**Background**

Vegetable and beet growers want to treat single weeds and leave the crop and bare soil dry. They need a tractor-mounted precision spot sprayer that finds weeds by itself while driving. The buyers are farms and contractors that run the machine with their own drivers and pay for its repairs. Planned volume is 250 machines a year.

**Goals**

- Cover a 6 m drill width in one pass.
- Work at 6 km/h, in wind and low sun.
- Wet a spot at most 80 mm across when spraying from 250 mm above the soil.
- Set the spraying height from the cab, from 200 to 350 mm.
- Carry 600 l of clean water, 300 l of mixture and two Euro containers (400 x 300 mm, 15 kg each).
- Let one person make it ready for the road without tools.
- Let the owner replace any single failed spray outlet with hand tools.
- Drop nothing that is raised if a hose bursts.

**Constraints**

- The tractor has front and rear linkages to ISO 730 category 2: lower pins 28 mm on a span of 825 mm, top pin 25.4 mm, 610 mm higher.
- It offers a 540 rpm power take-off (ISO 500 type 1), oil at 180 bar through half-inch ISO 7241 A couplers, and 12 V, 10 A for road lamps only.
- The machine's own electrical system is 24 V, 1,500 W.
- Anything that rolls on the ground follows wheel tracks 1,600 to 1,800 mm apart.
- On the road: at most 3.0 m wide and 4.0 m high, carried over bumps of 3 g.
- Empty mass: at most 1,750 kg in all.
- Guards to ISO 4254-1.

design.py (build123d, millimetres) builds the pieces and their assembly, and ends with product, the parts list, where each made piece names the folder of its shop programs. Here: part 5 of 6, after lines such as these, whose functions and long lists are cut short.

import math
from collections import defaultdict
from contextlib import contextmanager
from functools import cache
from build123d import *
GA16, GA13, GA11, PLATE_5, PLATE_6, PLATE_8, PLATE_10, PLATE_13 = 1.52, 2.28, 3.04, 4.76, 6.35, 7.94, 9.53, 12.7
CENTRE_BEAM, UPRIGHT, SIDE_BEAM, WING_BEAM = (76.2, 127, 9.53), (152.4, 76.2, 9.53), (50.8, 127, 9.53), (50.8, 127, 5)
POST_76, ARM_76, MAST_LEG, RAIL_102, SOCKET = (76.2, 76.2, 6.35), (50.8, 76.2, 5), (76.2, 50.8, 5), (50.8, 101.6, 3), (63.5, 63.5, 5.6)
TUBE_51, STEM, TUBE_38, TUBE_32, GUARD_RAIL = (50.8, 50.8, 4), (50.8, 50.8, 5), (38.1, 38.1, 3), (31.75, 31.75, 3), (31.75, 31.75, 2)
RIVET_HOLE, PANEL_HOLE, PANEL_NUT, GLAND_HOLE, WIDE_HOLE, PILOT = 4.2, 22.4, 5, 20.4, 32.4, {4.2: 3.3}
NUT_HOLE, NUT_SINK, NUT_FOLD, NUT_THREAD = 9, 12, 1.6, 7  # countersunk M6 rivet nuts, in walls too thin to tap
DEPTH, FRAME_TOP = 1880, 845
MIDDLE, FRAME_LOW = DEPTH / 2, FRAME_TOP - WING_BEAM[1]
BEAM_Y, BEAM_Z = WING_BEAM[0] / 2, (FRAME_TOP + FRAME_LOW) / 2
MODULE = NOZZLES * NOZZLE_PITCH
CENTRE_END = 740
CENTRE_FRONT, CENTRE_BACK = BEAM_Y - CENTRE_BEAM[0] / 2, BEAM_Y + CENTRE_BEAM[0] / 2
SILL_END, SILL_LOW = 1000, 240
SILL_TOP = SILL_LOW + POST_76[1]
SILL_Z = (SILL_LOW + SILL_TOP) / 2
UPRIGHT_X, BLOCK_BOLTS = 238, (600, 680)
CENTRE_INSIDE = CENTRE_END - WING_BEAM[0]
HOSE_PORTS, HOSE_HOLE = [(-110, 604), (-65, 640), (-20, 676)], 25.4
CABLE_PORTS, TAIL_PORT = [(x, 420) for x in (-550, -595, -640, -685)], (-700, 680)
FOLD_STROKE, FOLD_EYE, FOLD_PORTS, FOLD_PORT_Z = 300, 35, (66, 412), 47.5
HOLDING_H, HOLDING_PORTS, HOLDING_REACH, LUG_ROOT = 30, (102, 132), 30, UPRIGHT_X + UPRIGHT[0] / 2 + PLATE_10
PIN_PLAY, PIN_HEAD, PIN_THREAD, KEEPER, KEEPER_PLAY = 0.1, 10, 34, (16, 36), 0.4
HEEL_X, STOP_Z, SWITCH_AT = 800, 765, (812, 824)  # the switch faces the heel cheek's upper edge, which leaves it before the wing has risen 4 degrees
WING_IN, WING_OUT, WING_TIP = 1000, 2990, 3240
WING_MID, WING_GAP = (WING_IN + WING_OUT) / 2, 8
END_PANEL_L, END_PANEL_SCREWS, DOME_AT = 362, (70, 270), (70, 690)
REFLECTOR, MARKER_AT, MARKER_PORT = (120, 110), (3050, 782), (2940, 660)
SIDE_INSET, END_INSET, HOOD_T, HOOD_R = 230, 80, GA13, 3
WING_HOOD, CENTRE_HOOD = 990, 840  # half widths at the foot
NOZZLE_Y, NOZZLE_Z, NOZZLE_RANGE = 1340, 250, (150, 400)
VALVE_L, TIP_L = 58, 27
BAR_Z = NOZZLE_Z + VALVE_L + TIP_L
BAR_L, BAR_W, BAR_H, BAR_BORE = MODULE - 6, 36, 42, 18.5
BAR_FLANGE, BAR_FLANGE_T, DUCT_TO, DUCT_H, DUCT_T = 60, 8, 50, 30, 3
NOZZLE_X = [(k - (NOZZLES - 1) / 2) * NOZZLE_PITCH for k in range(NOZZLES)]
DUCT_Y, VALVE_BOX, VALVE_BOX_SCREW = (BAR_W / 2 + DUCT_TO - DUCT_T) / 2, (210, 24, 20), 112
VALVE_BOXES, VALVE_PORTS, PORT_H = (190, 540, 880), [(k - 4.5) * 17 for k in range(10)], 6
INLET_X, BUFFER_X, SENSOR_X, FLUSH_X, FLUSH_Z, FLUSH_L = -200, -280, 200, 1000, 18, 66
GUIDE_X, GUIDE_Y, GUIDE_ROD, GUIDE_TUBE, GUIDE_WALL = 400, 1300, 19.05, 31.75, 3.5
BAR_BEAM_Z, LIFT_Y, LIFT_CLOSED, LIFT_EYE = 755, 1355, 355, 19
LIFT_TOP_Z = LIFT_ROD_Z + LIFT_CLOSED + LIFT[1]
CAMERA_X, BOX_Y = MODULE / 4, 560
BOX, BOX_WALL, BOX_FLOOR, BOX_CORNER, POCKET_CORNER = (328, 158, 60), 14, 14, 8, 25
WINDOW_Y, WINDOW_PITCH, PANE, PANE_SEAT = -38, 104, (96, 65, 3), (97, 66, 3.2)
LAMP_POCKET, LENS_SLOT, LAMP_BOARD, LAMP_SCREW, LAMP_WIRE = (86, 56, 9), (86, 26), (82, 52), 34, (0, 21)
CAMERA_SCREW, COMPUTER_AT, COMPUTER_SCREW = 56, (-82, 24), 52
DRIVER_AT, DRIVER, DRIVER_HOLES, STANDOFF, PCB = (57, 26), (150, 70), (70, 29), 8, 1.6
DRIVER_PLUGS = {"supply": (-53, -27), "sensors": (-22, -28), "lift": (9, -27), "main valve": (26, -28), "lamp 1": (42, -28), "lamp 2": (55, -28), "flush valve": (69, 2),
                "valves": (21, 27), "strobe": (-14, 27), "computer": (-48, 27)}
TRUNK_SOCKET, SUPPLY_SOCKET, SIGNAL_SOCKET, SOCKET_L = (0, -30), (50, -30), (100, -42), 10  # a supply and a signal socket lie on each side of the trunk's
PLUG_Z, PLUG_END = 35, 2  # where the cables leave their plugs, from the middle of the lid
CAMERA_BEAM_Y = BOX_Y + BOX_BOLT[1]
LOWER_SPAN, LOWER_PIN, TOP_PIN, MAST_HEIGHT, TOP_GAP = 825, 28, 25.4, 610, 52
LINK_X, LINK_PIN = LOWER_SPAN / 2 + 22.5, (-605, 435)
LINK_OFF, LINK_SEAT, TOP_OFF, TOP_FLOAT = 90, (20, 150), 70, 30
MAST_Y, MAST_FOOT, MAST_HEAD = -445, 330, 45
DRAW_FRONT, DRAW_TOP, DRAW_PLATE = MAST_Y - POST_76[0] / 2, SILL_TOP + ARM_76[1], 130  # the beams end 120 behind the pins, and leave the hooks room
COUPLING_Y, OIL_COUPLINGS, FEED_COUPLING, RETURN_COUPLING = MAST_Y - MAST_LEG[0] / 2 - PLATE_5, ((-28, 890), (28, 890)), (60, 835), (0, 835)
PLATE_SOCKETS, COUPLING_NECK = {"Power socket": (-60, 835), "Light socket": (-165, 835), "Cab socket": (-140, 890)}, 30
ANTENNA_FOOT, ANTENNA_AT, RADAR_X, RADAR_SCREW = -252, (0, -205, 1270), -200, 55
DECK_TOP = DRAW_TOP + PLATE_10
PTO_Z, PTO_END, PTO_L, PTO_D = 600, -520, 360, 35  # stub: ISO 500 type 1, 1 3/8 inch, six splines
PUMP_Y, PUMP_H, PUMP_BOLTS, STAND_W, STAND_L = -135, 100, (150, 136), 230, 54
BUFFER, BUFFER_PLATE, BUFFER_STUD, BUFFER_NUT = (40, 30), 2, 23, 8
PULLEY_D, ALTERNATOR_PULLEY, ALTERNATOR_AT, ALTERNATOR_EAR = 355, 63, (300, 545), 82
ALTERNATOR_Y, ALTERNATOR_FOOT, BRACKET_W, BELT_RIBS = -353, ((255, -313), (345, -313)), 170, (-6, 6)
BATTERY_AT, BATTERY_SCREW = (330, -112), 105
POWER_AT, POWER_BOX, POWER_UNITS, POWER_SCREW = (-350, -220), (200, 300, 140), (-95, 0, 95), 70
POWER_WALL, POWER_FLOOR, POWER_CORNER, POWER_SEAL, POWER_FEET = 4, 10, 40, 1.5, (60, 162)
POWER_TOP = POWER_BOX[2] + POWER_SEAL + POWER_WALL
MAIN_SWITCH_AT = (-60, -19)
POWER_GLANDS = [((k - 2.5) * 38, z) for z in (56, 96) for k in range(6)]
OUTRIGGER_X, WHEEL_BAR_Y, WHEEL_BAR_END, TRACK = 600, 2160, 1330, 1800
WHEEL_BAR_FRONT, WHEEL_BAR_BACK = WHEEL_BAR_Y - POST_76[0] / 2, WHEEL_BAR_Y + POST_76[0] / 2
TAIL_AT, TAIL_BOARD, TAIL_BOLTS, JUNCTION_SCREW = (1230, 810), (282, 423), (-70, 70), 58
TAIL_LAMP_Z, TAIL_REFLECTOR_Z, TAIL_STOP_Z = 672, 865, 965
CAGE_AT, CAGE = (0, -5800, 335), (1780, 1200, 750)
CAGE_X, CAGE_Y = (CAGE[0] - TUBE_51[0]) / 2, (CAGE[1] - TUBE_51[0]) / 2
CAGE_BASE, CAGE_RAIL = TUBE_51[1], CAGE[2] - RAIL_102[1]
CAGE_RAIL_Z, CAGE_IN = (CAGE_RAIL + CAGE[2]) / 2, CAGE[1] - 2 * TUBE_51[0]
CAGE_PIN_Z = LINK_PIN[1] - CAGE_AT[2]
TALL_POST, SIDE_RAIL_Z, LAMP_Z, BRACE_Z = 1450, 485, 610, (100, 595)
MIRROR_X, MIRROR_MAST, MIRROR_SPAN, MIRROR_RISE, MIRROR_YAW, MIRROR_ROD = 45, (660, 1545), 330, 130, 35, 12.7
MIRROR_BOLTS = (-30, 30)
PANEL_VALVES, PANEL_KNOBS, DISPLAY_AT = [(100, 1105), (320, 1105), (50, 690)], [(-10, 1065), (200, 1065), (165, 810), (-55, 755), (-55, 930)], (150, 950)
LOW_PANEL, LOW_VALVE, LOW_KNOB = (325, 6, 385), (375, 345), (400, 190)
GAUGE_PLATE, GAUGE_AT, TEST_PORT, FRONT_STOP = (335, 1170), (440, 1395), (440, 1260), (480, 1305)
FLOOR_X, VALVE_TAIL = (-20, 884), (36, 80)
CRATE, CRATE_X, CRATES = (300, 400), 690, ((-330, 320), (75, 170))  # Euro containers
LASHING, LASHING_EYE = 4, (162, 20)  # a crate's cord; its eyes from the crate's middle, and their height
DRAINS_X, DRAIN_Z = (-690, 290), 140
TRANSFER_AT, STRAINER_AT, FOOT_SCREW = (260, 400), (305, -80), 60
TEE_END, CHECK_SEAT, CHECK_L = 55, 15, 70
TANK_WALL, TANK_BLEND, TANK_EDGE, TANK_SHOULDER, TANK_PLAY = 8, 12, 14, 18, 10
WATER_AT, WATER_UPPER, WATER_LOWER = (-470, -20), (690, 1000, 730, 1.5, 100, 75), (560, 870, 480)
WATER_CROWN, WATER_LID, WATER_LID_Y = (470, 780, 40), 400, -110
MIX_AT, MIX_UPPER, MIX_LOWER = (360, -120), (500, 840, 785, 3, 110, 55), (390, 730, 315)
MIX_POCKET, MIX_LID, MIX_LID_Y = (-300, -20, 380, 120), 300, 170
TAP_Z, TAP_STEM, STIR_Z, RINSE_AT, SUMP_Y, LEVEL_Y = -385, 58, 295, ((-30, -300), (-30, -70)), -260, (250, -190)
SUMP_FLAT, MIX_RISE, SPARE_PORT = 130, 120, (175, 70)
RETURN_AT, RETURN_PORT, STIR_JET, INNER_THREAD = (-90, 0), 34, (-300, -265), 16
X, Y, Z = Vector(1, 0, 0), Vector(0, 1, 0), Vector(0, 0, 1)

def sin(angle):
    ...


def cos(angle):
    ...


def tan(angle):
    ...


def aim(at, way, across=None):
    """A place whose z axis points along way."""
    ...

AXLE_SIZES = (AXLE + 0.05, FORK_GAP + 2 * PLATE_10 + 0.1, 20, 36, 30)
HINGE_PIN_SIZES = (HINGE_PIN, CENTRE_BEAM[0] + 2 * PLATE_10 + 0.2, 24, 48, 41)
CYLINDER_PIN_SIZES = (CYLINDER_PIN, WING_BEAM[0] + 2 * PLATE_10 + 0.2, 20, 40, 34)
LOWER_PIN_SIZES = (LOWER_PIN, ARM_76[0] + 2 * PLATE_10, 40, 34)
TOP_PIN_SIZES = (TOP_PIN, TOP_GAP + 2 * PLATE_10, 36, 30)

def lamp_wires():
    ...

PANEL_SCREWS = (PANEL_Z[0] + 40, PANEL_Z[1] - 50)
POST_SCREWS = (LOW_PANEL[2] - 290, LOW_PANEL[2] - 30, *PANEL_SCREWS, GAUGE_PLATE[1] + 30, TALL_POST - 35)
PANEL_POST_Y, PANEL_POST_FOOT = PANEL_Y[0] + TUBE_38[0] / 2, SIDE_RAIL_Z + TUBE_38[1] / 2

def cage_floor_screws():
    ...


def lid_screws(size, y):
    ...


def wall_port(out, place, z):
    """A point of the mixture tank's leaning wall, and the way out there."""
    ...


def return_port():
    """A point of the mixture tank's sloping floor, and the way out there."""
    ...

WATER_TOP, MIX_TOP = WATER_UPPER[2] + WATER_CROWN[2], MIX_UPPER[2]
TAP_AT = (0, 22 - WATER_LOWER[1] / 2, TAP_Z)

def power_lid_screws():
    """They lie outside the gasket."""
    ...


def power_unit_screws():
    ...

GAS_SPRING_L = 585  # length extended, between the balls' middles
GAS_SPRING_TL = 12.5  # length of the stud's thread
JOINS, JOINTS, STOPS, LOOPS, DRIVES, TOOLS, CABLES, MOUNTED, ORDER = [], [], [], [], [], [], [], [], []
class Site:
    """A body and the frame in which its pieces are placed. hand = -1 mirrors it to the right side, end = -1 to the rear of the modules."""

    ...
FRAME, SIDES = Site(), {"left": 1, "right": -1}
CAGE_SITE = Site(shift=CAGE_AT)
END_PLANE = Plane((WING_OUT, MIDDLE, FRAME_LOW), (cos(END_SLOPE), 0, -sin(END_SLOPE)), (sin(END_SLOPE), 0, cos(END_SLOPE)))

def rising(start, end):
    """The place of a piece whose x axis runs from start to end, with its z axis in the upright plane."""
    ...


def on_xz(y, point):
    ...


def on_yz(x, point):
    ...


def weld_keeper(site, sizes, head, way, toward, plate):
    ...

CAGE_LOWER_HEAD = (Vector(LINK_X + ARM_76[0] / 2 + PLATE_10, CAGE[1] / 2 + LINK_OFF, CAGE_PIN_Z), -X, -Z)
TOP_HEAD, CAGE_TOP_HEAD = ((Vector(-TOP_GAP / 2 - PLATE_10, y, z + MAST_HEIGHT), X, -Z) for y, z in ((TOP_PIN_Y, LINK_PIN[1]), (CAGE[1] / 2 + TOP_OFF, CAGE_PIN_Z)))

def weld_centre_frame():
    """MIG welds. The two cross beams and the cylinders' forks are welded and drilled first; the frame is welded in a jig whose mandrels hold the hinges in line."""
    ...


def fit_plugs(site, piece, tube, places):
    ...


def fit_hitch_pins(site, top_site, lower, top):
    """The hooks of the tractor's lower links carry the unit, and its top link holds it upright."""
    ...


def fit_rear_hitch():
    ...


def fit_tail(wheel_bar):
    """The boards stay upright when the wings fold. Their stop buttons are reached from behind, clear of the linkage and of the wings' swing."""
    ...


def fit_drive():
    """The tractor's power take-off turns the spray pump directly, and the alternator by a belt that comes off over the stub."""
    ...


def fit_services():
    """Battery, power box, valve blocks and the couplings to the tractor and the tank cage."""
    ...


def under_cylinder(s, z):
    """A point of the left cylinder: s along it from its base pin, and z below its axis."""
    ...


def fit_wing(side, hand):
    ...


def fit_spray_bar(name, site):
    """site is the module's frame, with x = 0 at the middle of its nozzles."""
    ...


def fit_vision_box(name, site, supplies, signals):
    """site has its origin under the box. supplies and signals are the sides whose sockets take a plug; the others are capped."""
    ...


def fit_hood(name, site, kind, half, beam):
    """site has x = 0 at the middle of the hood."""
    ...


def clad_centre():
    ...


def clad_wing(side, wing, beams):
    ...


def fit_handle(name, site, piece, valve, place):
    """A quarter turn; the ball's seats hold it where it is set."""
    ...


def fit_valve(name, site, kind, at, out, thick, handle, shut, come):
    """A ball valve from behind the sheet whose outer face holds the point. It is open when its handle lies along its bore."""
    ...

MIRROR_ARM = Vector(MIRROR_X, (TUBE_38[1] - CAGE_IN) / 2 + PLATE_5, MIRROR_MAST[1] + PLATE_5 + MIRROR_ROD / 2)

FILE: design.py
def weld_cage():
    """MIG welds in a jig; plugs and rivet nuts go in after coating."""
    site, half, turn = CAGE_SITE, TUBE_51[0] / 2, lambda at, angle: Pos(at) * Rot(0, 0, angle)
    front = site.put("Base cross tube", (0, -CAGE_Y, half))
    sides = [site.put("Base side tube", turn((s * CAGE_X, 0, half), 90 * s), X * s, weld=front) for s in (-1, 1)]
    bearers = site.put("Floor bearer", [(x, 0, half) for x in (-LINK_X, 0, LINK_X)], Y, weld=front)
    rear = site.put("Base cross tube", turn((0, CAGE_Y, half), 180), Y, weld=sides + bearers)
    floor = site.put("Cage floor", (0, 0, CAGE_BASE), weld=[*bearers[1:], sides[1]])
    site.put("Crate tray", (CRATE_X, (CRATES[0][0] + CRATES[1][0]) / 2, CAGE_BASE + GA11 + GA16), weld=floor)
    site.put("Lashing eye", [(CRATE_X + s * LASHING_EYE[0], y, CAGE_BASE + GA11) for y, _ in CRATES for s in (-1, 1)], weld=floor)
    site.put("Valve tab", [(x, -CAGE_Y + 20, CAGE_BASE) for x in DRAINS_X], weld=front)
    fronts = [site.put("Lamp post" if x else "Cage post", (x, -CAGE_Y, CAGE_BASE), weld=front) for x in (-CAGE_X, 0, CAGE_X)]
    rears = [site.put(piece, (x, CAGE_Y, CAGE_BASE), weld=rear) for piece, x in (("Cage post", -CAGE_X), ("Hitch post", -LINK_X), ("Link post", 0), ("Hitch post", LINK_X))]
    tall = site.put("Tall post", (CAGE_X, CAGE_Y, CAGE_BASE), weld=rear)
    site.put("Cage brace", rising((0, -CAGE_IN / 2, BRACE_Z[0]), (0, CAGE_IN / 2, BRACE_Z[1])), X, weld=[fronts[1], rears[2]])
    side_rail = site.put("Side rail", ((CAGE[0] - TUBE_38[0]) / 2, 0, SIDE_RAIL_Z), X, weld=[fronts[2], tall])
    post = site.put("Panel post", ((CAGE[0] - TUBE_38[0]) / 2, PANEL_POST_Y, PANEL_POST_FOOT), weld=side_rail)
    rails = [site.put("Front rail", (0, -CAGE_Y, CAGE_RAIL_Z), weld=fronts), site.put("Rear rail", (-half, CAGE_Y, CAGE_RAIL_Z), weld=[*rears, tall])]
    seats = {}
    for tank, (x, y), lower in (("Water", WATER_AT, WATER_LOWER), ("Mix", MIX_AT, MIX_LOWER)):
        seats[tank] = site.put("Tank bearer", [(x + s * (lower[0] / 2 + TANK_PLAY + half), 0, CAGE_RAIL_Z) for s in (-1, 1)], Z, 120, weld=rails)
        site.put(f"{tank} tank stop", [turn((x, y + s * (lower[1] / 2 + TANK_PLAY + half), CAGE[2] - half), 90) for s in (-1, 1)], weld=seats[tank])
    for hand, upright in ((-1, rears[1]), (1, rears[3])):
        pair = site.put("Link plate", [aim((hand * (LINK_X + s * (ARM_76[0] + PLATE_10) / 2), CAGE[1] / 2 + LINK_OFF, CAGE_PIN_Z), Y, -X) for s in (-1, 1)], Y, 150, weld=upright)
        weld_keeper(site.but(hand=hand), LOWER_PIN_SIZES, *CAGE_LOWER_HEAD, pair[1])
    pair = site.put("Top link plate", [Pos(s * (TOP_GAP + PLATE_10) / 2, CAGE[1] / 2 + TOP_OFF, CAGE_PIN_Z + MAST_HEIGHT) * Rot(-90, 0, 0) for s in (-1, 1)], Y, weld=[rails[1], rears[2]])
    weld_keeper(site, TOP_PIN_SIZES, *CAGE_TOP_HEAD, pair[0])
    fit_plugs(site, "Top rail plug", rails[0], [((s * CAGE[0] / 2, -CAGE_Y, CAGE_RAIL_Z), X * s, Y) for s in (-1, 1)])
    fit_plugs(site, "Top rail plug", rails[1], [((-CAGE[0] / 2, CAGE_Y, CAGE_RAIL_Z), -X, Y)])
    fit_plugs(site, "Post plug", tall, [((CAGE_X, CAGE_Y, TALL_POST), Z, X)])
    site.rivet_nuts(tall, [(CAGE[0] / 2, CAGE_Y, z) for z in POST_SCREWS], X, "Long rivet nut")
    site.rivet_nuts(post, [(CAGE[0] / 2, PANEL_POST_Y, z) for z in PANEL_SCREWS], X)
    return seats


def fit_mirror_mast():
    site = CAGE_SITE
    with site.group("mirror mast", Z, 120):  # MIG welds
        foot = site.put("Mirror foot", (0, (PLATE_5 - CAGE_IN) / 2, CAGE_RAIL_Z))
        mast = site.put("Mirror mast", (MIRROR_X, MIRROR_ARM.Y, MIRROR_MAST[0]), Y, weld=foot)
        arm = site.put("Mirror arm", MIRROR_ARM, weld=site.put("Mirror cap", (MIRROR_X, MIRROR_ARM.Y, MIRROR_MAST[1]), weld=mast))
    site.fasten("Bolt M8x70", [(0, -CAGE[1] / 2, CAGE_RAIL_Z + z) for z in MIRROR_BOLTS], -Y, 8)
    site.fasten("Lock nut M8", [(0, PLATE_5 - CAGE_IN / 2, CAGE_RAIL_Z + z) for z in MIRROR_BOLTS], Y)
    return arm


RINSE_WAY = Vector(sin(30), cos(30))


def fit_tank_lid(site, tank, size, y, top, turn):
    site.put(f"{tank} lid ring", (0, y, top), Z, 30)
    site.put(f"{tank} lid", (0, y, top), step="same")
    site.fasten("Tapping screw 4.2x16", [(u, v, top + 6) for u, v in lid_screws(size, y)], Z)
    site.put("Lid grip", Pos(0, y, top + 20) * Rot(0, 0, turn), Z, 20)


def fit_front_unit():
    site, side = CAGE_SITE, CAGE[0] / 2
    seats, arm = weld_cage(), fit_mirror_mast()
    fit_hitch_pins(site, site, CAGE_LOWER_HEAD, CAGE_TOP_HEAD)
    floor = CAGE_BASE + GA11
    site.put("Transfer pump", (*TRANSFER_AT, floor), Z, 150)
    with site.group("strainer", Z, 150):  # neither tank can run back into the other, however the valves stand
        site.put("Strainer", (*STRAINER_AT, floor))
        for s in (-1, 1):
            site.put("Check valve", aim((STRAINER_AT[0] + s * (TEE_END - CHECK_SEAT), STRAINER_AT[1] - 75, floor + 145), X * s), X * s, 30)
    site.fasten("Screw M6x16", [(x, y, floor + 4) for x, y in cage_floor_screws()], Z)
    site.fasten("Lock nut M6", [(x, y, CAGE_BASE) for x, y in cage_floor_screws()], -Z)
    for name, x in zip(("water drain", "mixture drain"), DRAINS_X):
        fit_valve(name, site, "Drain", (x, -CAGE_Y + 20, DRAIN_Z), Z, GA11, -Y, True, [-Z * 30, Y * 150])
    for piece, (y, height) in zip(("Tall crate", "Low crate"), CRATES):
        site.put(piece, (CRATE_X, y, floor + GA16), [Z * 25, X * 400], rests="Crate tray-1")

    site.put("Lamp housing", [(s * CAGE_X, -CAGE[1] / 2, LAMP_Z) for s in (-1, 1)], -Y)
    site.put("Position lens", [aim((s * CAGE_X, -CAGE[1] / 2 - 100, LAMP_Z + 15), -Y) for s in (-1, 1)], step="same")
    site.put("Lamp lens", [(s * CAGE_X, -CAGE[1] / 2 - 52, LAMP_Z - 42) for s in (-1, 1)], -Z, 30)
    site.fasten("Cap screw M10x20", [(s * CAGE_X, TUBE_51[2] - CAGE[1] / 2, LAMP_Z) for s in (-1, 1)], Y, travel=80)

    face = side + GA13
    panels = {"Control panel": ([(y, z) for y in (PANEL_POST_Y, CAGE_Y) for z in PANEL_SCREWS], zip(("stirring valve", "water valve", "rinsing valve"), PANEL_VALVES, (Y, Y - Z, Y)),
                                 {"Selector knob": PANEL_KNOBS, "Display": [DISPLAY_AT]}),
              "Filling panel": ([(CAGE_Y, z) for z in POST_SCREWS[:2]], [("mixture valve", LOW_VALVE, Z)], {"Selector knob": [LOW_KNOB]}),
              "Gauge plate": ([(CAGE_Y, z) for z in POST_SCREWS[4:]], [], {"Pressure gauge": [GAUGE_AT], "Test port": [TEST_PORT], "Stop button": [FRONT_STOP]})}
    for panel, (screws, valves, units) in panels.items():
        with site.group(panel.lower(), X, 100):
            site.put(panel, (side, 0, 0))
            for name, at, handle in valves:
                fit_valve(name, site, "Panel", on_yz(face, at), X, GA13, handle, name == "water valve", [-X * 90])
            for piece, places in units.items():
                site.mount(piece, [on_yz(face, p) for p in places], X, GA13, Y)
        site.fasten("Screw M6x16", [on_yz(face, p) for p in screws], X)

    water, mix = (Site(shift=site.shift + (*at, CAGE[2])) for at in (WATER_AT, MIX_AT))
    with water.group("water tank", Z, 600):  # spin welds
        tank = water.put("Water tank", (0, 0, 0), rests=seats["Water"])
        water.put("Tank sump", aim((0, SUMP_Y, -WATER_LOWER[2]), -Z, -Y), -Z, 20, weld=tank)
        water.put("Level sensor", (0, LEVEL_Y[0], WATER_TOP), Z, 20, weld=tank)
        fit_tank_lid(water, "Water", WATER_LID, WATER_LID_Y, WATER_TOP, 90)
    tap = water.put("Tank tap", aim(TAP_AT, -Y, X), -Y, 20, weld=tank)
    fit_handle("tap", water, "Tap handle", tap, aim(Vector(TAP_AT) + (0, -TAP_STEM, 20), Z, X))
    with mix.group("mixture tank", [Z * 390, Y * 150, Z * 200]):
        tank = mix.put("Mix tank", (0, 0, 0), rests=seats["Mix"])
        mix.put("Tank sump", aim((0, SUMP_Y + 40, -MIX_LOWER[2]), -Z, -Y), -Z, 20, weld=tank)
        for piece, at, way in zip(("Tank tee", "Tank elbow"), RINSE_AT, (RINSE_WAY, -Y)):
            mix.put(piece, aim((*at, MIX_TOP), Z, way), Z, 20, weld=tank)
        mix.put("Level sensor", (-90, LEVEL_Y[1], MIX_TOP), Z, 20, weld=tank)
        for piece, (at, out) in (("Tank boss", wall_port(X, *SPARE_PORT)), ("Return jet", return_port()), ("Tank elbow", wall_port(-Y, 0, STIR_Z))):
            mix.put(piece, aim(at, out, X.cross(out)), out, 50, weld=tank)
        mix.put("Stirring jet", at - out * TANK_WALL, [-out * 20, Z * 150, Y * 445, Z * 930])  # what lies inside goes in through the mouth
        for x, y in RINSE_AT:
            mix.put("Rinse head", (x, y, MIX_TOP - TANK_WALL), [-Z * 20, Vector(-x, MIX_LID_Y - y), Z * 150])
        fit_tank_lid(mix, "Mix", MIX_LID, MIX_LID_Y, MIX_TOP, 70)

    site.put("Mirror", [Pos(MIRROR_ARM + (s * MIRROR_SPAN / 2, 0, MIRROR_RISE)) * Rot(0, 0, -s * MIRROR_YAW) for s in (-1, 1)], clamp=arm)


def lay_out():
    draws, sills, wheel_bar = weld_centre_frame()
    for hand, draw in zip((1, -1), draws):
        fit_plugs(FRAME.but(hand=hand), "Draw plug", draw, [((LINK_X, DRAW_FRONT, SILL_TOP + ARM_76[1] / 2), -Y, X)])
    fit_rear_hitch()
    for end, sill in sills.items():
        fit_plugs(FRAME.but(end=end), "Sill plug", sill, [((s * SILL_END, BEAM_Y, SILL_Z), X * s, Y) for s in (-1, 1)])
    wings = {side: fit_wing(side, hand) for side, hand in SIDES.items()}
    clad_centre()
    belt = fit_drive()
    fit_services()
    fit_tail(wheel_bar)
    modules = {"centre": ("frame", 0, "Centre", CENTRE_HOOD, ["Centre beam-1", "Centre beam-2"])}
    for side, (wing, beams) in wings.items():
        modules[side] = (wing.body, wing.hand, "Wing", WING_HOOD, list(beams.values()))
    for name, (body, hand, kind, half, beams) in modules.items():
        fit_spray_bar(name, Site(body, shift=(hand * MODULE, 0, 0)))
        for k, s in enumerate((-1, 1), 1):
            # The box that the supply reaches first drives the lift; the other serves a wing's lamps, or the centre's two wing switches
            used = ((-1, 1), (-1,)) if s == (-hand or -1) else ((-1, 1), (1,)) if hand else ((-1,), (-1, 1))
            fit_vision_box(f"{name} vision box {k}", Site(body, shift=(hand * MODULE + s * CAMERA_X, BOX_Y, FRAME_TOP)), *used)
        if hand:
            clad_wing(name, *wings[name])
        fit_hood(name, Site(body, shift=(hand * WING_MID, 0, 0)), kind, half, beams)
    fit_front_unit()
    return belt


# =============================================================== Cables and hoses
HOSE, RED, GREY = "black rubber", "red plastic", "grey plastic"
HYBRID_D, TRUNK_D, SPRAY_HOSE, FEED_HOSE, RETURN_HOSE, OIL_HOSE = 11, 12, 18, 25, 32, 14  # outside; the hoses' bores are 13, 19, 25 and 6


def lay(d, finish, *runs):
    """Each run is a site and the corners that the cable follows there, rounded to its least bend; from run to run it hangs free."""
    # Cables are tied to the frame every 300 mm, and hoses are clamped on their tails; ties and clamps are left out
    points = []
    for site, *corners in runs:
        corners = [Vector(c) for c in corners]
        ways = [(b - a).normalized() for a, b in zip(corners, corners[1:])]
        marks = [(corners[0], ways[0])]
        for corner, a, b in zip(corners[1:], ways, ways[1:]):
            reach = 3.2 * d * tan(a.get_angle(b) / 2)
            marks += [(corner - a * reach, a), (corner + b * reach, b)]
        marks.append((corners[-1], ways[-1]))
        points += [site.via(*mark) for mark, before in zip(marks, [None] + marks) if not before or (mark[0] - before[0]).length > d / 2]
    CABLES.append({"d": d, "finish": finish, "through": points})


def into_box(gland, x, unit):
    """The way in through a gland of the power box and down on to a unit in it."""
    y, z = POWER_AT[1] + POWER_GLANDS[gland][0], DECK_TOP + POWER_GLANDS[gland][1]
    inside, top = POWER_AT[0] - POWER_BOX[0] / 2 + 30, DECK_TOP + POWER_FLOOR + (32, 72, 36)[unit]
    end = (POWER_AT[0] + 8 + 20 * (gland % 3), POWER_AT[1] + POWER_UNITS[unit] + 15 * (gland // 3) - 22)
    return [(x, y, z), (inside, y, z), (*end, DECK_TOP + 102), (*end, top)]

def run_supply():
    """Alternator, battery, main switch and power box, and what is wired to it on the headstock."""
    switch, lanes = Vector(*POWER_AT, DECK_TOP) + MAIN_SWITCH_AT, DECK_TOP + 5
    posts = [Vector(BATTERY_AT[0] + s * 60, BATTERY_AT[1], DECK_TOP + 170) for s in (-1, 1)]
    for k, (post, finish) in enumerate(zip(posts, (RED, PLASTIC))):
        stud = Vector(ALTERNATOR_AT[0] + 50 * k - 25, ALTERNATOR_Y + 118, ALTERNATOR_AT[1] + 70)
        lay(8, finish, (FRAME, stud, stud + Z * 35, (post.X, post.Y, stud.Z + 35), post))
        x, y, lane, turn = 195 - 12 * k, post.Y - 20 * k, -40 + 10 * k, -515 - 12 * k
        lead = [post - Z * 5, (x, y, post.Z)] if k == 0 else [post - Z * 5, (post.X - 60, y, post.Z + 3), (x, y, post.Z + 3)]
        end = into_box(3, turn, 2) if k else [into_box(2, turn, 2)[0], switch + Z * POWER_GLANDS[2][1], switch + Z * (POWER_TOP - 36)]
        lay(8, finish, (FRAME, *lead, (x, y, lanes), (x, lane, lanes), (turn, lane, lanes), *end))
    for (x, z), d, gland, unit, turn in zip(PLATE_SOCKETS.values(), (HYBRID_D, 9, 8), (8, 7, 6), (2, 2, 0), (-530, -520, -510)):
        socket, y = Vector(x, COUPLING_Y + COUPLING_NECK, z), POWER_AT[1] - 140 + 14 * (gland - 6)
        lay(d, HOSE, (FRAME, socket, (x, y, z), (turn, y, z), *into_box(gland, turn, unit)))
    stud = Vector(ANTENNA_AT) - Z * 14
    lay(6, PLASTIC, (FRAME, stud, stud - Z * 240, (-90, stud.Y, 930), (-500, stud.Y, 900), *into_box(1, -500, 0)))
    radar = Vector(RADAR_X, DRAW_FRONT - 25, SILL_TOP + POST_76[1] / 2 + 47)
    lay(6, PLASTIC, (FRAME, radar, radar + Z * 35, (RADAR_X - 30, -382, radar.Z + 35), (-500, -382, radar.Z + 35), *into_box(0, -500, 0)))
    plug = Vector(UPRIGHT_X, CENTRE_FRONT - 82, sum(BLOCK_BOLTS) / 2 + 12)
    lay(7, PLASTIC, (FRAME, plug, plug - Y * 30, (165, plug.Y - 30, plug.Z), (165, plug.Y - 30, lanes), (165, -21, lanes), (-540, -21, lanes), *into_box(4, -540, 2)))
    box = Site(shift=(*POWER_AT, DECK_TOP + POWER_FLOOR))
    router, contactor, fuses = POWER_UNITS
    x, y = MAIN_SWITCH_AT
    lay(8, RED, (box, (x, y + 11, 116), (x, fuses + 10, 116), (x + 15, fuses + 10, 36)))
    lay(6, RED, (box, (-18, fuses - 20, 36), (-18, fuses - 20, 108), (-18, contactor, 108), (-18, contactor, 72)))
    lay(6, RED, (box, (18, contactor, 72), (18, contactor, 108), (-5, fuses + 10, 108), (-5, fuses + 10, 36)))
    lay(4, GREY, (box, (60, fuses, 20), (84, fuses, 20), (84, router, 20), (60, router, 20)))
    lay(3, GREY, (box, (0, contactor + 25, 25), (0, fuses - 35, 25)))  # the contactor's coil, in the loop of the stop buttons


def run_tail():
    """Road lamps and stop loop: from the power box through the centre module to the junction box, and on to both tail boards."""
    (x, z), (port, high), top = CABLE_PORTS[3], TAIL_PORT, BEAM_Z + POST_76[1] / 2 + 28
    front, lane = WHEEL_BAR_FRONT - 70, -OUTRIGGER_X - 35
    lay(10, PLASTIC, (FRAME, *into_box(5, x, 2)[::-1], (x, -50, z), (x, CENTRE_BACK + 55, z), (port, 160, FRAME_LOW - 8), (port, DEPTH - 260, FRAME_LOW - 8), (port, DEPTH - 160, high), (port, DEPTH + 40, high),
                      (lane, DEPTH + 100, BEAM_Z), (lane, front, top), (0, front, top), (0, WHEEL_BAR_Y - 55, top)))
    for hand in SIDES.values():
        site, face = FRAME.but(hand=hand), WHEEL_BAR_BACK + GA11
        for y, z, tail in ((WHEEL_BAR_Y - 20, TAIL_LAMP_Z, 14), (WHEEL_BAR_Y + 20, TAIL_STOP_Z, 45)):
            lay(6, PLASTIC, (site, (60, y, top), (TAIL_AT[0] - 120, y, top), (TAIL_AT[0], WHEEL_BAR_FRONT - 20, top), (TAIL_AT[0], WHEEL_BAR_FRONT - 20, z), (TAIL_AT[0], face - tail, z)))


def run_hydraulics():
    """From the couplings to the block, and on to the holding valves of both cylinders."""
    y, middle = CENTRE_FRONT - 20, sum(BLOCK_BOLTS) / 2
    for k, (x, z) in enumerate(OIL_COUPLINGS):
        port, turn = UPRIGHT_X - 18 + 36 * k, MAST_Y + 100 - 40 * k
        lay(OIL_HOSE, HOSE, (FRAME, (x, COUPLING_Y + COUPLING_NECK, z), (x, turn, z), (port, turn, z), (port, y, z), (port, y, middle + 71)))
    for k, s in enumerate(HOLDING_PORTS):
        tip, z, low, front = under_cylinder(s, FOLD_PORT_Z + HOLDING_H / 2) - Y * HOLDING_REACH, middle - 35 + 25 * k, 550 + 18 * k, -58
        end = ((tip.X, front, tip.Z + 50), (tip.X, front, tip.Z), tip)
        lay(OIL_HOSE, HOSE, (FRAME, (UPRIGHT_X + 46, y, z), (UPRIGHT_X + 140, y, z)), (Site("left cylinder"), *end))
        lay(OIL_HOSE, HOSE, (FRAME, (UPRIGHT_X - 46, y, z), (140 - 15 * k, y, z), (50, y, low), (-200, y, low), (-370, y, low + 14 * k)), (Site("right cylinder", -1), *end))


def run_pump_hoses():
    """Inlet reducer, pump, regulator, and the return to the tank."""
    (feed, z), (back, _) = FEED_COUPLING, RETURN_COUPLING
    y, top, barb, neck = CENTRE_FRONT - 20, sum(BLOCK_BOLTS) / 2 + 71, PTO_Z + 125, COUPLING_Y + COUPLING_NECK
    lay(FEED_HOSE, HOSE, (FRAME, (feed, neck + 145, z), (feed, PUMP_Y, z), (feed, PUMP_Y, barb)))
    lay(FEED_HOSE, HOSE, (FRAME, (-feed, PUMP_Y, barb), (-feed, PUMP_Y, 815), (18 - UPRIGHT_X, y, 815), (18 - UPRIGHT_X, y, top)))
    lay(RETURN_HOSE, HOSE, (FRAME, (-18 - UPRIGHT_X, y, top), (-18 - UPRIGHT_X, y, z), (-18 - UPRIGHT_X, -280, z), (back, -280, z), (back, neck, z)))


def over_hinge(hand, y, lead):
    """The runs on either side of a wing's slack loop, which hangs under the hinge."""
    # It is tied only at the side beam and the root beam, and is 100 longer than the folded wing needs; its sag is drawn with the frame
    frame = (FRAME, *lead, (hand * (CENTRE_END - 20), y, FRAME_LOW - 40), (hand * (CENTRE_END + 30), y + 60, 560), (hand * 900, y + 130, 480))
    return frame, [(hand * (WING_IN + 130), y + 520, 560), (hand * (WING_IN + 75), y + 600, FRAME_LOW - 20)]


def run_module(name, body, hand):
    """Supply, spray hose, trunks and valve leads of one module."""
    middle = hand * MODULE
    fixed, module = Site(body), Site(body, shift=(middle, 0, 0))
    bar = Site(f"{name} bar", shift=(middle, NOZZLE_Y, BAR_Z))
    near = -hand or -1  # the side of the box that the supply reaches first
    plug_z, plug_y = FRAME_TOP + BOX[2] + PLATE_5 + PLUG_Z, BOX_Y + PLUG_END
    plug = lambda side, socket, kind=SUPPLY_SOCKET: Vector(middle + side * CAMERA_X + socket * kind[0], plug_y, plug_z)
    tray = CAMERA_BEAM_Y + 70

    lane = {1: 0, 0: 1, -1: 2}[hand]
    x, z = CABLE_PORTS[lane]
    lead = [*into_box(11 - lane, x, 2)[::-1], (x, -50, z), (x, CENTRE_BACK + 55, z)]
    first = plug(near, near)
    rise = [(first.X, tray + 90, FRAME_LOW + 40), (first.X, tray + 40, plug_z), first]
    if hand:
        frame, wing = over_hinge(hand, 200, [*lead, (hand * 640, CENTRE_BACK + 55 + 60 * (hand < 0), 540)])
        lay(HYBRID_D, HOSE, frame, (fixed, *wing, (hand * (WING_IN + 200), tray + 160, FRAME_LOW + 30), *rise))
    else:
        lay(HYBRID_D, HOSE, (FRAME, *lead, (30 - CENTRE_INSIDE, 230, 600), (15 - CENTRE_INSIDE, tray + 90, FRAME_LOW + 20), *rise))
    a, b = plug(near, -near), plug(-near, near)
    lay(HYBRID_D, HOSE, (fixed, a, (a.X, tray, plug_z), (a.X - near * 120, tray - 35, FRAME_TOP - 8), (b.X + near * 120, tray - 35, FRAME_TOP - 8), (b.X, tray, plug_z), b))

    x, z = HOSE_PORTS[lane]
    lead = [(46 - UPRIGHT_X, CENTRE_FRONT - 20, z), (x, CENTRE_FRONT - 20, z), (x, CENTRE_BACK + 70 + 25 * lane, z)]
    under, front = BAR_BEAM_Z - 40, GUIDE_Y - 45
    drop = [(middle + 330, front, under), (middle + 330, front, under - 130)]
    inlet = (bar, (INLET_X + 260, -85, 110), (INLET_X + 160, -85, 75), (INLET_X + 90, -20, BAR_H + 22), (INLET_X + 40, 0, BAR_H + 22))
    if hand:
        frame, wing = over_hinge(hand, 330, [*lead, (hand * 660, lead[-1][1], 600)])
        lay(SPRAY_HOSE, HOSE, frame, (fixed, *wing, (hand * (WING_IN + 75), front, under), *drop), inlet)
    else:
        lay(SPRAY_HOSE, HOSE, (FRAME, *lead, (x + 60, lead[-1][1] + 200, under + 50), (x + 60, front, under), *drop), inlet)

    lid, half, behind = DUCT_T + VALVE_BOX[2], VALVE_BOX[0] / 2, DUCT_TO + 9
    for side, (fitting, top) in ((-1, (INLET_X, 80)), (1, (SENSOR_X, 58))):
        start, over, entry = plug(side, 0), GUIDE_Y + 130, side * (VALVE_BOXES[0] - half + 10)
        lay(TRUNK_D, GREY, (fixed, start, (start.X, tray + 60, plug_z), (start.X, GUIDE_Y - 60, BAR_BEAM_Z + 45), (start.X, over - 60, BAR_BEAM_Z + 45), (start.X, over, under - 80)),
            (bar, (entry + side * 80, DUCT_Y + 60, 150), (entry, DUCT_Y, 110), (entry, DUCT_Y, lid)))
        for a, b in zip(VALVE_BOXES, VALVE_BOXES[1:]):
            lay(9, GREY, (bar, (side * (a + half), DUCT_Y, lid - 7), (side * (b - half), DUCT_Y, lid - 7)))
        sockets = [side * (box + port) for box in VALVE_BOXES for port in VALVE_PORTS[box != VALVE_BOXES[-1]:]]
        x, end, socket = side * FLUSH_X, -BAR_W / 2 - FLUSH_L, sockets.pop()
        lay(4, PLASTIC, (bar, (x, end, FLUSH_Z), (x, end - 16, FLUSH_Z), (x, end - 16, BAR_H + 16), (socket, DUCT_Y, BAR_H + 16), (socket, DUCT_Y, lid + PORT_H)))
        for k, (x, socket) in enumerate(zip(sorted([fitting, *(x for x in NOZZLE_X if x * side > 0)], key=abs), sockets)):
            z = BAR_H + top + 16 if x == fitting else BAR_H + 1 + 4 * (k % 3)
            rise = [(x, 0, BAR_H + top), (x, 0, z)] if x == fitting else [(x, 22, -VALVE_L / 2), (x, behind, -VALVE_L / 2), (x, behind, z)]
            lay(4, PLASTIC, (bar, *rise, (socket, DUCT_Y, z), (socket, DUCT_Y, lid + PORT_H)))
    motor = Vector(0, LIFT_Y + 38, LIFT_TOP_Z - 4)
    x, start = near * (CAMERA_X - 40), plug(near, -1, SIGNAL_SOCKET) - X * middle
    lay(6, PLASTIC, (module, start, (start.X, tray + 20, plug_z), (x, GUIDE_Y - 200, BAR_BEAM_Z + 60), (x, GUIDE_Y - 60, BAR_BEAM_Z + 45), (x, GUIDE_Y + 36, BAR_BEAM_Z + 45), (near * 130, GUIDE_Y + 36, BAR_BEAM_Z + 45), (near * 60, motor.Y, motor.Z - 40), (near * 55, motor.Y, motor.Z + 30)),
        (module.but(body=f"{name} actuator"), motor + (near * 30, 0, 32), motor + Z * 32, motor))

    if hand:
        side, inside = Site(body, hand), WING_OUT - WING_BEAM[0] - 8
        out = lambda start: [(abs(start.X), plug_y, plug_z), (abs(start.X), tray + 40, plug_z), (inside, tray + 140, FRAME_LOW - 12)]
        dome = END_PLANE.from_local_coords
        lay(6, PLASTIC, (side, *out(plug(-near, 1, SIGNAL_SOCKET)), (inside, 1500, FRAME_LOW - 12), dome((*DOME_AT, -60)), dome((*DOME_AT, HOOD_T - 14))))
        lamp = on_xz(DEPTH + 14, MARKER_AT)
        lay(6, PLASTIC, (side, *out(plug(-near, -near)), (inside, DEPTH - 100, FRAME_LOW - 12), on_xz(DEPTH - 50, MARKER_PORT), on_xz(DEPTH + 48, MARKER_PORT), (lamp.X, DEPTH + 48, 700), lamp + Y * 34, lamp))
    else:
        for s in (1, -1):
            start, switch = plug(-near, s, SIGNAL_SOCKET), Vector(s * SWITCH_AT[0], DEPTH - CENTRE_BACK - 49, SWITCH_AT[1])
            way = [(670, tray + 200, FRAME_LOW - 8)] if s > 0 else [(start.X + 20, GUIDE_Y - 32, BAR_BEAM_Z), (s * 660, GUIDE_Y - 32, BAR_BEAM_Z), (s * 670, GUIDE_Y - 32, FRAME_LOW - 8)]
            lay(4, PLASTIC, (FRAME, start, (start.X, tray + 40, plug_z), *way, (s * 680, switch.Y - 150, FRAME_LOW - 8), (switch.X - s * 60, switch.Y - 100, FRAME_LOW - 8), switch - Y * 50, switch))


def run_vision_box(site):
    """The leads inside a box, from its sockets to the plugs of the driver board."""
    mouth, board, module = BOX[2] + PLATE_5 - SOCKET_L, BOX_FLOOR + STANDOFF + PCB, BOX_FLOOR + 20
    plug = {name: (DRIVER_AT[0] + x, DRIVER_AT[1] + y, board) for name, (x, y) in DRIVER_PLUGS.items()}
    socket = lambda kind, side, x, y: (side * kind[0] + x, kind[1] + y, mouth)
    over = lambda start, end, z: (site, start, (*tuple(start)[:2], z), (*tuple(end)[:2], z), end)
    for s in (-1, 1):
        lay(2.5, RED, over(socket(SUPPLY_SOCKET, s, 0, 4), Vector(plug["supply"]) + X * 3 * s, 43 + s))
        lay(2.5, GREY, over(socket(SUPPLY_SOCKET, s, 0, -4), (-60 + 4 * s, 10, module), 45 + s))
        lay(2.5, GREY, over(socket(SIGNAL_SOCKET, s, 0, 4), Vector(plug["sensors"]) + X * 5 * s, 45))
    lay(2.5, RED, over(socket(SIGNAL_SOCKET, -1, 0, -4), plug["lift"], 42))
    lay(1, GREY, over(socket(TRUNK_SOCKET, 0, -6, 6), plug["valves"], 49))  # a flat cable of 30 cores
    for name, x, y in (("sensors", 0, 0), ("flush valve", 6, 6), ("main valve", 6, -6)):
        lay(2.5, GREY, over(socket(TRUNK_SOCKET, 0, x, y), plug[name], 44.5 - x / 3))
    lay(2, PLASTIC, over((30, WINDOW_Y + 8, BOX_FLOOR + 24), plug["strobe"], 48))
    lay(2.5, PLASTIC, (site, (-46, WINDOW_Y, 28), (-75, WINDOW_Y, 28), (-75, COMPUTER_AT[1] - 28, 28)))
    lay(2.5, GREY, over((-50, 40, module), plug["computer"], 46))
    for k, (x, y) in enumerate(lamp_wires(), 1):
        lay(2.5, RED, over((x, y, LAMP_POCKET[2]), plug[f"lamp {k}"], 52))


def run_front_unit():
    """Hoses and leads in the cage, and the lines that run back along the tractor."""
    site, floor, side = CAGE_SITE, CAGE_BASE + GA11, CAGE[0] / 2
    water, mix = (Vector(*at, CAGE[2]) for at in (WATER_AT, MIX_AT))
    tail = lambda valve, way: on_yz(side - VALVE_TAIL[1], valve) + Vector(way).normalized() * VALVE_TAIL[0]
    leave = lambda valve, way, x: [(x, tail(valve, way).Y, tail(valve, way).Z), tail(valve, way)]
    stirring, filling, rinsing = PANEL_VALVES
    plate = COUPLING_Y - CAGE_AT[1]

    # Suction: each sump has a drain, and reaches the strainer through its own valve and check valve
    sumps = [water + (0, SUMP_Y, -WATER_LOWER[2] - 28), mix + (0, SUMP_Y + 40, -MIX_LOWER[2] - 28)]
    drains = [Vector(x, 20 - CAGE_Y, DRAIN_Z - GA11 - 28) for x in DRAINS_X]
    for sump, drain in zip(sumps, drains):
        lay(19, HOSE, (site, sump - Y * 85, (sump.X, drain.Y + 60, sump.Z), (drain.X + 140, drain.Y, drain.Z), drain + X * 50))
    tee, pump = Vector(*STRAINER_AT, floor + 145) - Y * 75, Vector(*TRANSFER_AT, floor + 60) - Y * 160
    inlet = X * (TEE_END - CHECK_SEAT + CHECK_L)
    lay(FEED_HOSE, HOSE, (site, sumps[0] + Y * 85, sumps[0] + Y * 380, (-100, 525, 100), (560, 525, 100), (700, 480, 260), *leave(filling, Y + Z, 700)))
    lay(FEED_HOSE, HOSE, (site, *leave(filling, -Y - Z, 660)[::-1], (660, 260, 340), (110, 190, 340), (110, tee.Y, tee.Z), tee - inlet))
    lay(FEED_HOSE, HOSE, (site, sumps[1] + Y * 85, sumps[1] + Y * 400, *leave(LOW_VALVE, Z, sumps[1].X)))
    lay(FEED_HOSE, HOSE, (site, *leave(LOW_VALVE, -Z, 500)[::-1], (500, tee.Y, tee.Z), tee + inlet))
    lay(FEED_HOSE, HOSE, (site, tee + Y * 150, tee + Y * 205, pump - Y * 55, pump))

    # Delivery: to the spray pump, to the two valves that stir and rinse or fill the mixture tank, and to the gauge
    outlets = [Vector(TRANSFER_AT[0] + x, TRANSFER_AT[1] - 100, floor + 165) for x in (-40, 0, 40)]
    lay(FEED_HOSE, HOSE, (site, outlets[0], outlets[0] + Z * 210, (160, 800, 420), (-260, 1130, 420), (-260, -1330 - CAGE_AT[1], 420), (60, -820 - CAGE_AT[1], 500), (60, plate - 38, 500)))
    lay(SPRAY_HOSE, HOSE, (site, outlets[1], outlets[1] + Z * 80, (260, 370, 540), (740, 370, 540), *leave(stirring, Y, 700)))
    lay(SPRAY_HOSE, HOSE, (site, outlets[2], outlets[2] + Z * 80, (300, 330, 480), (730, 330, 480), *leave(rinsing, Y, 730)))
    at, out = wall_port(-Y, 0, STIR_Z)
    elbow = mix + at + out * 30  # the venturi draws four times its 5 l/min along, and stirs 25 l/min over the floor
    lay(SPRAY_HOSE, HOSE, (site, elbow + X.cross(out) * 40, elbow + X.cross(out) * 290, mix + (250, -450, 40), mix + (300, -220, 70), mix + (340, 100, 20), *leave(stirring, -Y, 720)))
    first, second, corner = *(mix + (*at, MIX_TOP + 30) for at in RINSE_AT), RINSE_WAY.cross(Z)
    lay(SPRAY_HOSE, HOSE, (site, first + corner * 40, first + corner * 175, mix + (175, -445, 610), mix + (275, -330, 130), mix + (300, -150, 30), mix + (340, -10, -60), *leave(rinsing, -Y, 700)))
    lay(SPRAY_HOSE, HOSE, (site, first + RINSE_WAY * 40, first + RINSE_WAY * 80, second - Y * 80, second - Y * 40))
    nipple = outlets[2] + (30, 0, -45)
    for k, port in enumerate((TEST_PORT, GAUGE_AT)):
        lay(6, PLASTIC, (site, nipple, nipple + X * 70, (420, 450, 180), (790, 470 + 8 * k, 130), (790, 470 + 8 * k, port[1] - 60), (790, *port), (side - 22, *port)))

    # What the regulator spills comes back under the liquid and sweeps the floor; at the full 40 l/min, hose and jet hold it back by 0.2 bar
    at, out = return_port()
    jet, slope = mix + at + out * 36, X.cross(out)
    lay(RETURN_HOSE, HOSE, (site, jet + slope * 60, jet + slope * 120, (125, 230, 440), (120, 800, 420),
                            (-300, 1100, 420), (-300, -1300 - CAGE_AT[1], 420), (0, -800 - CAGE_AT[1], 500), (0, plate - 38, 500)))

    back = Vector(side + GA13 - 20, *DISPLAY_AT)
    hub = back - X * 110
    lay(HYBRID_D, HOSE, (site, back, hub, (hub.X, 400, 560), (90, 520, 470), (80, 790, 420), (-330, 1080, 420), (-330, -1280 - CAGE_AT[1], 420), (-60, -790 - CAGE_AT[1], 500), (-60, plate - 50, 500)))
    leads = [[(side + GA13 - 40, *p), (side - 70, *p)] for p in PANEL_KNOBS]
    leads += [[(side + GA13 - 40, *LOW_KNOB), (side - 70, *LOW_KNOB), (side - 90, 440, 250), (side - 110, 440, 600)],
              [(side + GA13 - 45, *FRONT_STOP), (side - 75, *FRONT_STOP), (side - 75, FRONT_STOP[0], 1020)],
              [mix + (-90, LEVEL_Y[1], MIX_TOP + 34), mix + (-90, LEVEL_Y[1], MIX_TOP + 60), mix + (-240, LEVEL_Y[1], MIX_TOP + 10), (90, -200, 800), (90, 360, 770), (640, 360, 770)],
              [water + (0, LEVEL_Y[0], WATER_TOP + 34), water + (0, LEVEL_Y[0], WATER_TOP + 55), water + (0, 520, WATER_TOP - 30), water + (0, 530, 20), (660, 500, 770)]]
    for s in (-1, 1):
        lamp = Vector(s * (CAGE_X - 40), -CAGE[1] / 2, LAMP_Z - 20)
        leads.append([lamp, lamp + Y * 62, (740, lamp.Y + 62, lamp.Z), (740, 60, lamp.Z)])
    for lead in leads:
        lay(4, PLASTIC, (site, *lead, back - X * 45, back))
    lay(9, PLASTIC, (site, (*TRANSFER_AT, floor + 105), (*TRANSFER_AT, 330), (700, 380, 600), back - X * 75, back))  # 2 x 2.5 mm2 for the pump's 12.5 A

    # A polyester cord, rated 500 N, holds each crate down; its two hooks and its hand tightener are left out
    reach, low = LASHING_EYE[0], floor + LASHING_EYE[1]
    for y, height in CRATES:
        over = floor + GA16 + height + LASHING / 2 + 1
        lay(LASHING, PLASTIC, (site, (CRATE_X - reach, y, low), (CRATE_X - reach, y, over), (CRATE_X + reach, y, over), (CRATE_X + reach, y, low)))


def run_cables():
    run_supply()
    run_tail()
    run_hydraulics()
    run_pump_hoses()
    for name, body, hand in (("centre", "frame", 0), *[(side, f"{side} wing", hand) for side, hand in SIDES.items()]):
        run_module(name, body, hand)
        for s in (-1, 1):
            run_vision_box(Site(body, shift=(hand * MODULE + s * CAMERA_X, BOX_Y, FRAME_TOP)))
    run_front_unit()


# =============================================================== What each piece is
BLACK, WHITE, YELLOW, ZINC, PLASTIC = "black paint", "white paint", "#d9a514 paint", "zinc steel", "black plastic"
S355, S235, ALUMINIUM = "structural steel S355", "mild steel S235", "aluminium 5052-H32"


def made(material, finish, *names, **more):
    return {name: {"folder": name.lower().replace(" ", "_"), "material": material, "finish": finish, **more} for name in names}


def unit(sold_as, finish, material, grams, *threads, **more):
    return {"bought": sold_as, "finish": finish, "material": material, "grams": grams, **({"threads": list(threads)} if threads else {}), **more}


def thread(male, d, pitch, start, end):
    """From and to are points, or places on the z axis."""
    ends = [list(p) if isinstance(p, tuple) else [0, 0, p] for p in (start, end)]
    return {"male": male, "d": d, "pitch": pitch, "from": ends[0], "to": ends[1]}


def neck(length):
    return thread(True, 22, 1.5, 0, -length)


def pin_thread(sizes):
    return [thread(True, sizes[2], sizes[2] / 8, sizes[1] + 6, sizes[1] + PIN_THREAD)]


def standard(name):
    """The standard behind a screw's, nut's, washer's or rivet's name."""
    kind, _, size = name.rpartition(" ")
    number = {"Bolt": "ISO4017", "Cap screw": "ISO4762", "Screw": "ISO7380", "Pan screw": "ISO7045", "Tapping screw": "TAPPING", "Lock nut": "ISO7040", "Nut": "ISO4032", "Thin nut": "ISO4035",
              "Washer": "ISO7089", "Rivet": "RIVET"}.get(kind)
    return number and any(c.isdigit() for c in size) and {"bought": f"{number} {size}"}


CYLINDER = "hydraulic cylinder 63/35 x 300, eyes for 30 mm pins, the rod's adjustable by 5 mm, 180 bar"
ACTUATOR = "electric linear actuator 24 V, 750 N, 25 mm/s, stroke 250, IP66, with Hall feedback and end switches"
GAS_SPRING = "gas spring 8/18, stroke 250, length 585, 750 N, ball sockets"
WHEEL = "trailer wheel 4.00-8 with an 8-ply tyre, 400 x 100, bore 25, 400 kg"
PILLOW = "pillow block UCP207, shaft 35, 47.6 high, bolts 127 apart"
PUMP = "twin diaphragm pump, 40 l/min at 540 rpm, 15 bar, hollow shaft 25"
ALTERNATOR = "alternator 28 V 70 A, self-exciting, with regulator and pulley SPZ 63 x 2"
PLUNGER = "heavy index plunger M24x2, hardened pin 16, travel 20, long knob, with rest position"
PANEL_VALVE = "panel ball valve DN20 with angled hose tails, polypropylene, FKM seals"
DRAIN_VALVE = "panel ball valve DN20 with straight hose tails, polypropylene, FKM seals"
INDICATOR = "front position lamp and indicator 12 V 5 W, LED"
TAP = "spin-weld tank tap DN15"
MOUNT = "rubber buffer mount 40 x 30 M8, stud 23 mm and tapped hole"
LINCH = "linch pin 8 x 42, shaft up to 32, DIN 11023"
POWER_LID = "lid with foam gasket for the enclosure 200 x 300, IP66"
INNER = thread(False, INNER_THREAD, 1.5, -TANK_WALL, 2)

PIECES = {
    **made(S355, BLACK, "Centre beam", "Beam cap", "Sill", "Upright", "Outer cheek", "Inner cheek", "Centre side beam", "Cylinder lug", "Centre camera beam", "Centre bar beam",
           "Wing camera beam", "Wing bar beam", "Guide tube", "Lift post", "Spring lug", "Hood lug", "Draw beam", "Draw cross tube", "Link plate", "Top link plate", "Mast leg", "Mast stay",
           "Mast cap", "Coupling plate", "Deck", "Outrigger", "Stem socket", "Wheel stem", "Fork crown", "Fork leg", "Hinge boss", "Wing beam", "Wing end beam", "Wing root beam",
           "Lever cheek", "Heel cheek", "Heel plate", "Latch block", "Mast plate", "Base cross tube", "Base side tube", "Floor bearer", "Tank bearer", "Water tank stop", "Mix tank stop",
           "Side rail", "Cage post", "Hitch post", "Link post", "Lamp post", "Tall post", "Panel post", "Front rail", "Rear rail", "Cage brace", "Mirror mast",
           "Lug seat", "Pin keeper", "Draw plate", "Wheel bar", "Clamp plate", "Castor boss", "Parking leg", "Parking foot"),
    **made(S235, BLACK, "Bearing stand", "Pump stand", "Alternator bracket", "Left guard", "Right guard", "Shaft cover", "Antenna bracket", "Hanger", "Low tube", "Low end tube", "End strut",
           "Wing front wall", "Wing rear wall", "Centre front wall", "Centre rear wall", "Gap cover", "End strip", "Hem batten", "Wall end", "Marker bracket", "Belt shield",
           "Cage floor", "Crate tray", "Lashing eye", "Valve tab", "Mirror cap", "Mirror arm", "Control panel", "Filling panel", "Gauge plate", "Mirror foot"),
    **made(S355, YELLOW, "Lock stay", "Lock catch", "Hose rack"),
    **made(S355, YELLOW, "Lock block", folder="latch_block"),
    **made(S235, ZINC, "Axle spacer", "Eye spacer", "Height spacer"),
    **made("alloy steel 42CrMo4", ZINC, "PTO shaft", "Lower link pin", "Top link pin", "Stem pin"),
    **made("alloy steel 42CrMo4", ZINC, "Wheel axle", threads=pin_thread(AXLE_SIZES)),
    **made("alloy steel 42CrMo4", ZINC, "Hinge pin", threads=pin_thread(HINGE_PIN_SIZES)),
    **made("alloy steel 42CrMo4", ZINC, "Cylinder pin", threads=pin_thread(CYLINDER_PIN_SIZES)),
    **made(ALUMINIUM, WHITE, "Wing hood front", "Wing hood rear", "Centre hood front", "Centre hood rear", "Hood rib", "Hood web", "End panel"),
    **made(ALUMINIUM, "#b8202a paint", "Warning board", "Tail board"),
    **made(ALUMINIUM, "aluminium", "End batten", "Vision lid"),
    **made("aluminium 6063-T6", "aluminium", "Wing rail", "Centre rail", "Short rail", "Spray bar"),
    **made("aluminium 6061-T6", "aluminium", "Vision housing"),
    **made("stainless steel 304", "stainless steel", "Guide rod", "Lift bracket"),
    **made("acetal (POM)", "white plastic", "Guide bush"),
    **made("rubber EPDM", "black rubber", "Wing skirt", "Inner skirt", "End skirt", "Centre skirt", "Skirt corner"),
    **made("HDPE", "#e6ecf0 plastic", "Water tank"),
    **made("HDPE", "#e4e4c0 plastic", "Mix tank"),
    **made("FR4", "green", "Driver board"),
    **made("FR4", "white", "Lamp board"),
    "Fold cylinder": unit(CYLINDER, BLACK, "steel", 7186, *[thread(False, 16.7, 1.337, (x, 0, FOLD_PORT_Z), (x, 0, FOLD_PORT_Z - 12)) for x in FOLD_PORTS]),
    "Holding valve": unit("double counterbalance valve G 3/8 for banjo mounting, with restrictors and steel pipe, 350 bar", ZINC, "steel", 1250),
    "Banjo bolt": unit("banjo bolt G 3/8 with bonded seals, 350 bar", ZINC, "steel", 70, thread(True, 16.7, 1.337, -HOLDING_H, -HOLDING_H - 10)),
    "Linch pin": unit(LINCH, ZINC, "mild steel", 23.9),
    "Linch ring": unit(LINCH, ZINC, "spring steel", 10),
    "Mount stud": unit(MOUNT, ZINC, "zinc steel", 28, thread(True, 8, 1.25, 0, -BUFFER_STUD)),
    "Mount rubber": unit(MOUNT, "black rubber", "rubber CR, 55 shore A", 36.6, flexible=True),
    "Mount nut": unit(MOUNT, ZINC, "zinc steel", 22.2, thread(False, 8, 1.25, BUFFER[1], BUFFER[1] - BUFFER_NUT)),
    "Fold rod": unit(CYLINDER, "chrome", "steel, hard chromed", 4934),
    "Lift actuator": unit(ACTUATOR, "aluminium", "aluminium and zinc", 1100),
    "Lift rod": unit(ACTUATOR, "chrome", "stainless steel", 460),
    "Gas spring tube": unit(GAS_SPRING, BLACK, "mild steel S235", 175),
    "Gas spring rod": unit(GAS_SPRING, "chrome", "steel C35", 127),
    "Gas spring tube stud": unit(GAS_SPRING, ZINC, "zinc steel", 9.2, thread(True, 6, 1, 0, -GAS_SPRING_TL)),
    "Gas spring rod stud": unit(GAS_SPRING, ZINC, "zinc steel", 9.2, thread(True, 6, 1, (GAS_SPRING_L, 0, 0), (GAS_SPRING_L, 0, -GAS_SPRING_TL))),
    "Wheel rim": unit(WHEEL, BLACK, "mild steel S235", 1982),
    "Wheel tube": unit(WHEEL, "black rubber", "butyl rubber", 330, flexible=True),
    "Wheel tyre": unit(WHEEL, "black rubber", "rubber", 2600),
    "Wheel bearings": unit(WHEEL, "bright steel", "bearing steel", 288),
    "Pillow block": unit(PILLOW, "green paint", "cast iron", 1120),
    "Bearing outer ring": unit(PILLOW, "bright steel", "bearing steel 100Cr6 with rubber seals", 264),
    "Bearing inner ring": unit(PILLOW, "bright steel", "bearing steel 100Cr6", 216),
    "Spray pump": unit(PUMP, "#a02820 paint", "aluminium", 8500),
    "Pump shaft": unit(PUMP, "bright steel", "steel", 900, thread(False, 8, 1.25, (20, 0, 10), (12.5, 0, 10))),
    "Alternator": unit(ALTERNATOR, "aluminium", "aluminium and steel", 4200),
    "Alternator rotor": unit(ALTERNATOR, ZINC, "steel", 2200),
    "Drive pulley": unit("V-belt pulley SPZ 355 x 2, bore 35 with keyway", "blackened steel", "cast iron", 6500, thread(False, 8, 1.25, (30, 0, -13), (PTO_D / 2, 0, -13))),
    "V-belt": unit("banded V-belt, two XPZ ribs, pitch length 1337", "black rubber", "rubber", 280, flexible=True),
    "Pulley key": unit("parallel key DIN 6885 A 10 x 8 x 36", "bright steel", "steel C45", 21),
    "Pump key": unit("parallel key DIN 6885 A 8 x 7 x 40", "bright steel", "steel C45", 17),
    "Set screw": {"bought": "ISO4026 M8x8"},
    "PTO cone": unit("PTO guard cone 220 x 230", PLASTIC, "HDPE", 490),
    "Power box": unit("enclosure 200 x 300 x 140 with wall feet and M20 knock-outs, IP66", GREY, "PC", 1500, *[thread(False, 5, 0.8, (x, y, POWER_FLOOR), (x, y, POWER_FLOOR - 7)) for x, y in power_unit_screws()],
                      *[thread(False, 5, 0.8, (x, y, POWER_TOP - POWER_WALL), (x, y, POWER_TOP - POWER_WALL - 14)) for x, y in power_lid_screws()]),
    "Power lid": unit(POWER_LID, GREY, "PC", 290),
    "Power seal": unit(POWER_LID, "black rubber", "foam", 3),
    "Battery": unit("LiFePO4 battery 24 V 15 Ah with protection board, thermistor, 15 A charge limiter and 40 A fuse, IP65", PLASTIC, "ABS", 3300),
    "Contactor": unit("DC contactor 24 V 80 A with coil suppressor", PLASTIC, "PA6-GF30", 350),
    "Fuse block": unit("fuse block 32 V 100 A, 12 blade fuses, with negative bus and terminals for the road lamps and the stop loop", PLASTIC, "PA6-GF30", 220),
    "Router": unit("Ethernet switch with Wi-Fi, LTE, GNSS and a pulse input, 24 V 8 W", "aluminium", "aluminium", 420),
    "Stop button": unit("emergency stop button 22 mm, 40 mm head, twist release, 2 NC, sealed contacts, IP67", "red plastic", "PA6", 70, neck(20)),
    "Main switch": unit("battery main switch 32 V 100 A, M22 neck, IP67", "red plastic", "PA6", 110, neck(20)),
    "Antenna": unit("Wi-Fi, LTE and GNSS antenna, M22 stud", "white plastic", "ASA", 150, neck(14)),
    "Speed radar": unit("ground speed radar 24 V 3 W, 130 pulses a metre, IP67", PLASTIC, "PA6-GF30", 480),
    "Junction box": unit("junction box with terminals and five glands, IP67", GREY, "PC", 210),
    "Hydraulic block": unit("hydraulic block, 250 bar, with reliefs of 150 bar to raise and 60 bar to lower, and two shut-off valves, closed at rest, 24 V 20 W", ZINC, "steel", 2500),
    "Spray regulator": unit("spray regulator with pressure filter and relief valve, 3 bar, three outlets", PLASTIC, "PP", 600),
    "Oil coupling": unit("bulkhead push coupler ISO 7241 A 1/2 inch, 250 bar", ZINC, "steel", 150, neck(20)),
    "Hose coupling": unit("bulkhead cam-lock coupler 3/4 inch", PLASTIC, "PP", 50, neck(COUPLING_NECK)),
    "Return coupling": unit("bulkhead cam-lock coupler 1 inch", PLASTIC, "PP", 80, thread(True, 32, 1.5, 0, -20)),
    "Inlet reducer": unit("pressure reducer DN20, 2 bar in and 0.3 bar out, 50 l/min, FKM diaphragm", PLASTIC, "PP", 210, thread(False, 22, 1.5, 0, 15)),
    "Power socket": unit("bulkhead socket with plug, 2 poles of 30 A and 8 of 5 A, 24 V, IP67", PLASTIC, "PA6", 90, neck(20)),
    "Light socket": unit("bulkhead socket, 7 poles, 12 V 10 A, IP67, with a lead to the tractor's ISO 1724 socket", PLASTIC, "PA6", 90, neck(20)),
    "Cab socket": unit("bulkhead socket with plug, 8 poles, 24 V 5 A, IP67, for the cab's terminal and its stop button", PLASTIC, "PA6", 90, neck(20)),
    "Cable gland": unit("cable gland M20x1.5, 6 to 12 mm, IP68", PLASTIC, "PA6", 10, thread(True, 20, 1.5, 0, -10)),
    "Cable gland nut": unit("gland lock nut M20x1.5", PLASTIC, "PA6", 2, thread(False, 20, 1.5, 0, 5)),
    "Hose gland": unit("cable gland M25x1.5, 13 to 18 mm, IP68", PLASTIC, "PA6", 16, thread(True, 25, 1.5, 0, -10)),
    "Hose gland nut": unit("gland lock nut M25x1.5", PLASTIC, "PA6", 3, thread(False, 25, 1.5, 0, 5)),
    "Panel nut": unit("panel nut M22x1.5", ZINC, "steel", 10, thread(False, 22, 1.5, 0, PANEL_NUT)),
    "Wide nut": unit("gland lock nut M32x1.5", "chrome", "brass", 14, thread(False, 32, 1.5, 0, PANEL_NUT)),
    **{name: unit(f"blind rivet nut M6, countersunk head, knurled, steel, for walls to {wall + 0.5}", ZINC, "zinc steel", 4, thread(False, 6, 1, -wall - NUT_FOLD, -wall - NUT_FOLD - NUT_THREAD), set=True)
       for name, wall in (("Rivet nut", TUBE_32[2]), ("Long rivet nut", TUBE_51[2]))},
    "Wing switch": unit("inductive proximity switch M12x1, 24 V, 4 mm, with lock nut", "chrome", "brass", 30, thread(True, 12, 1, 0, 10)),
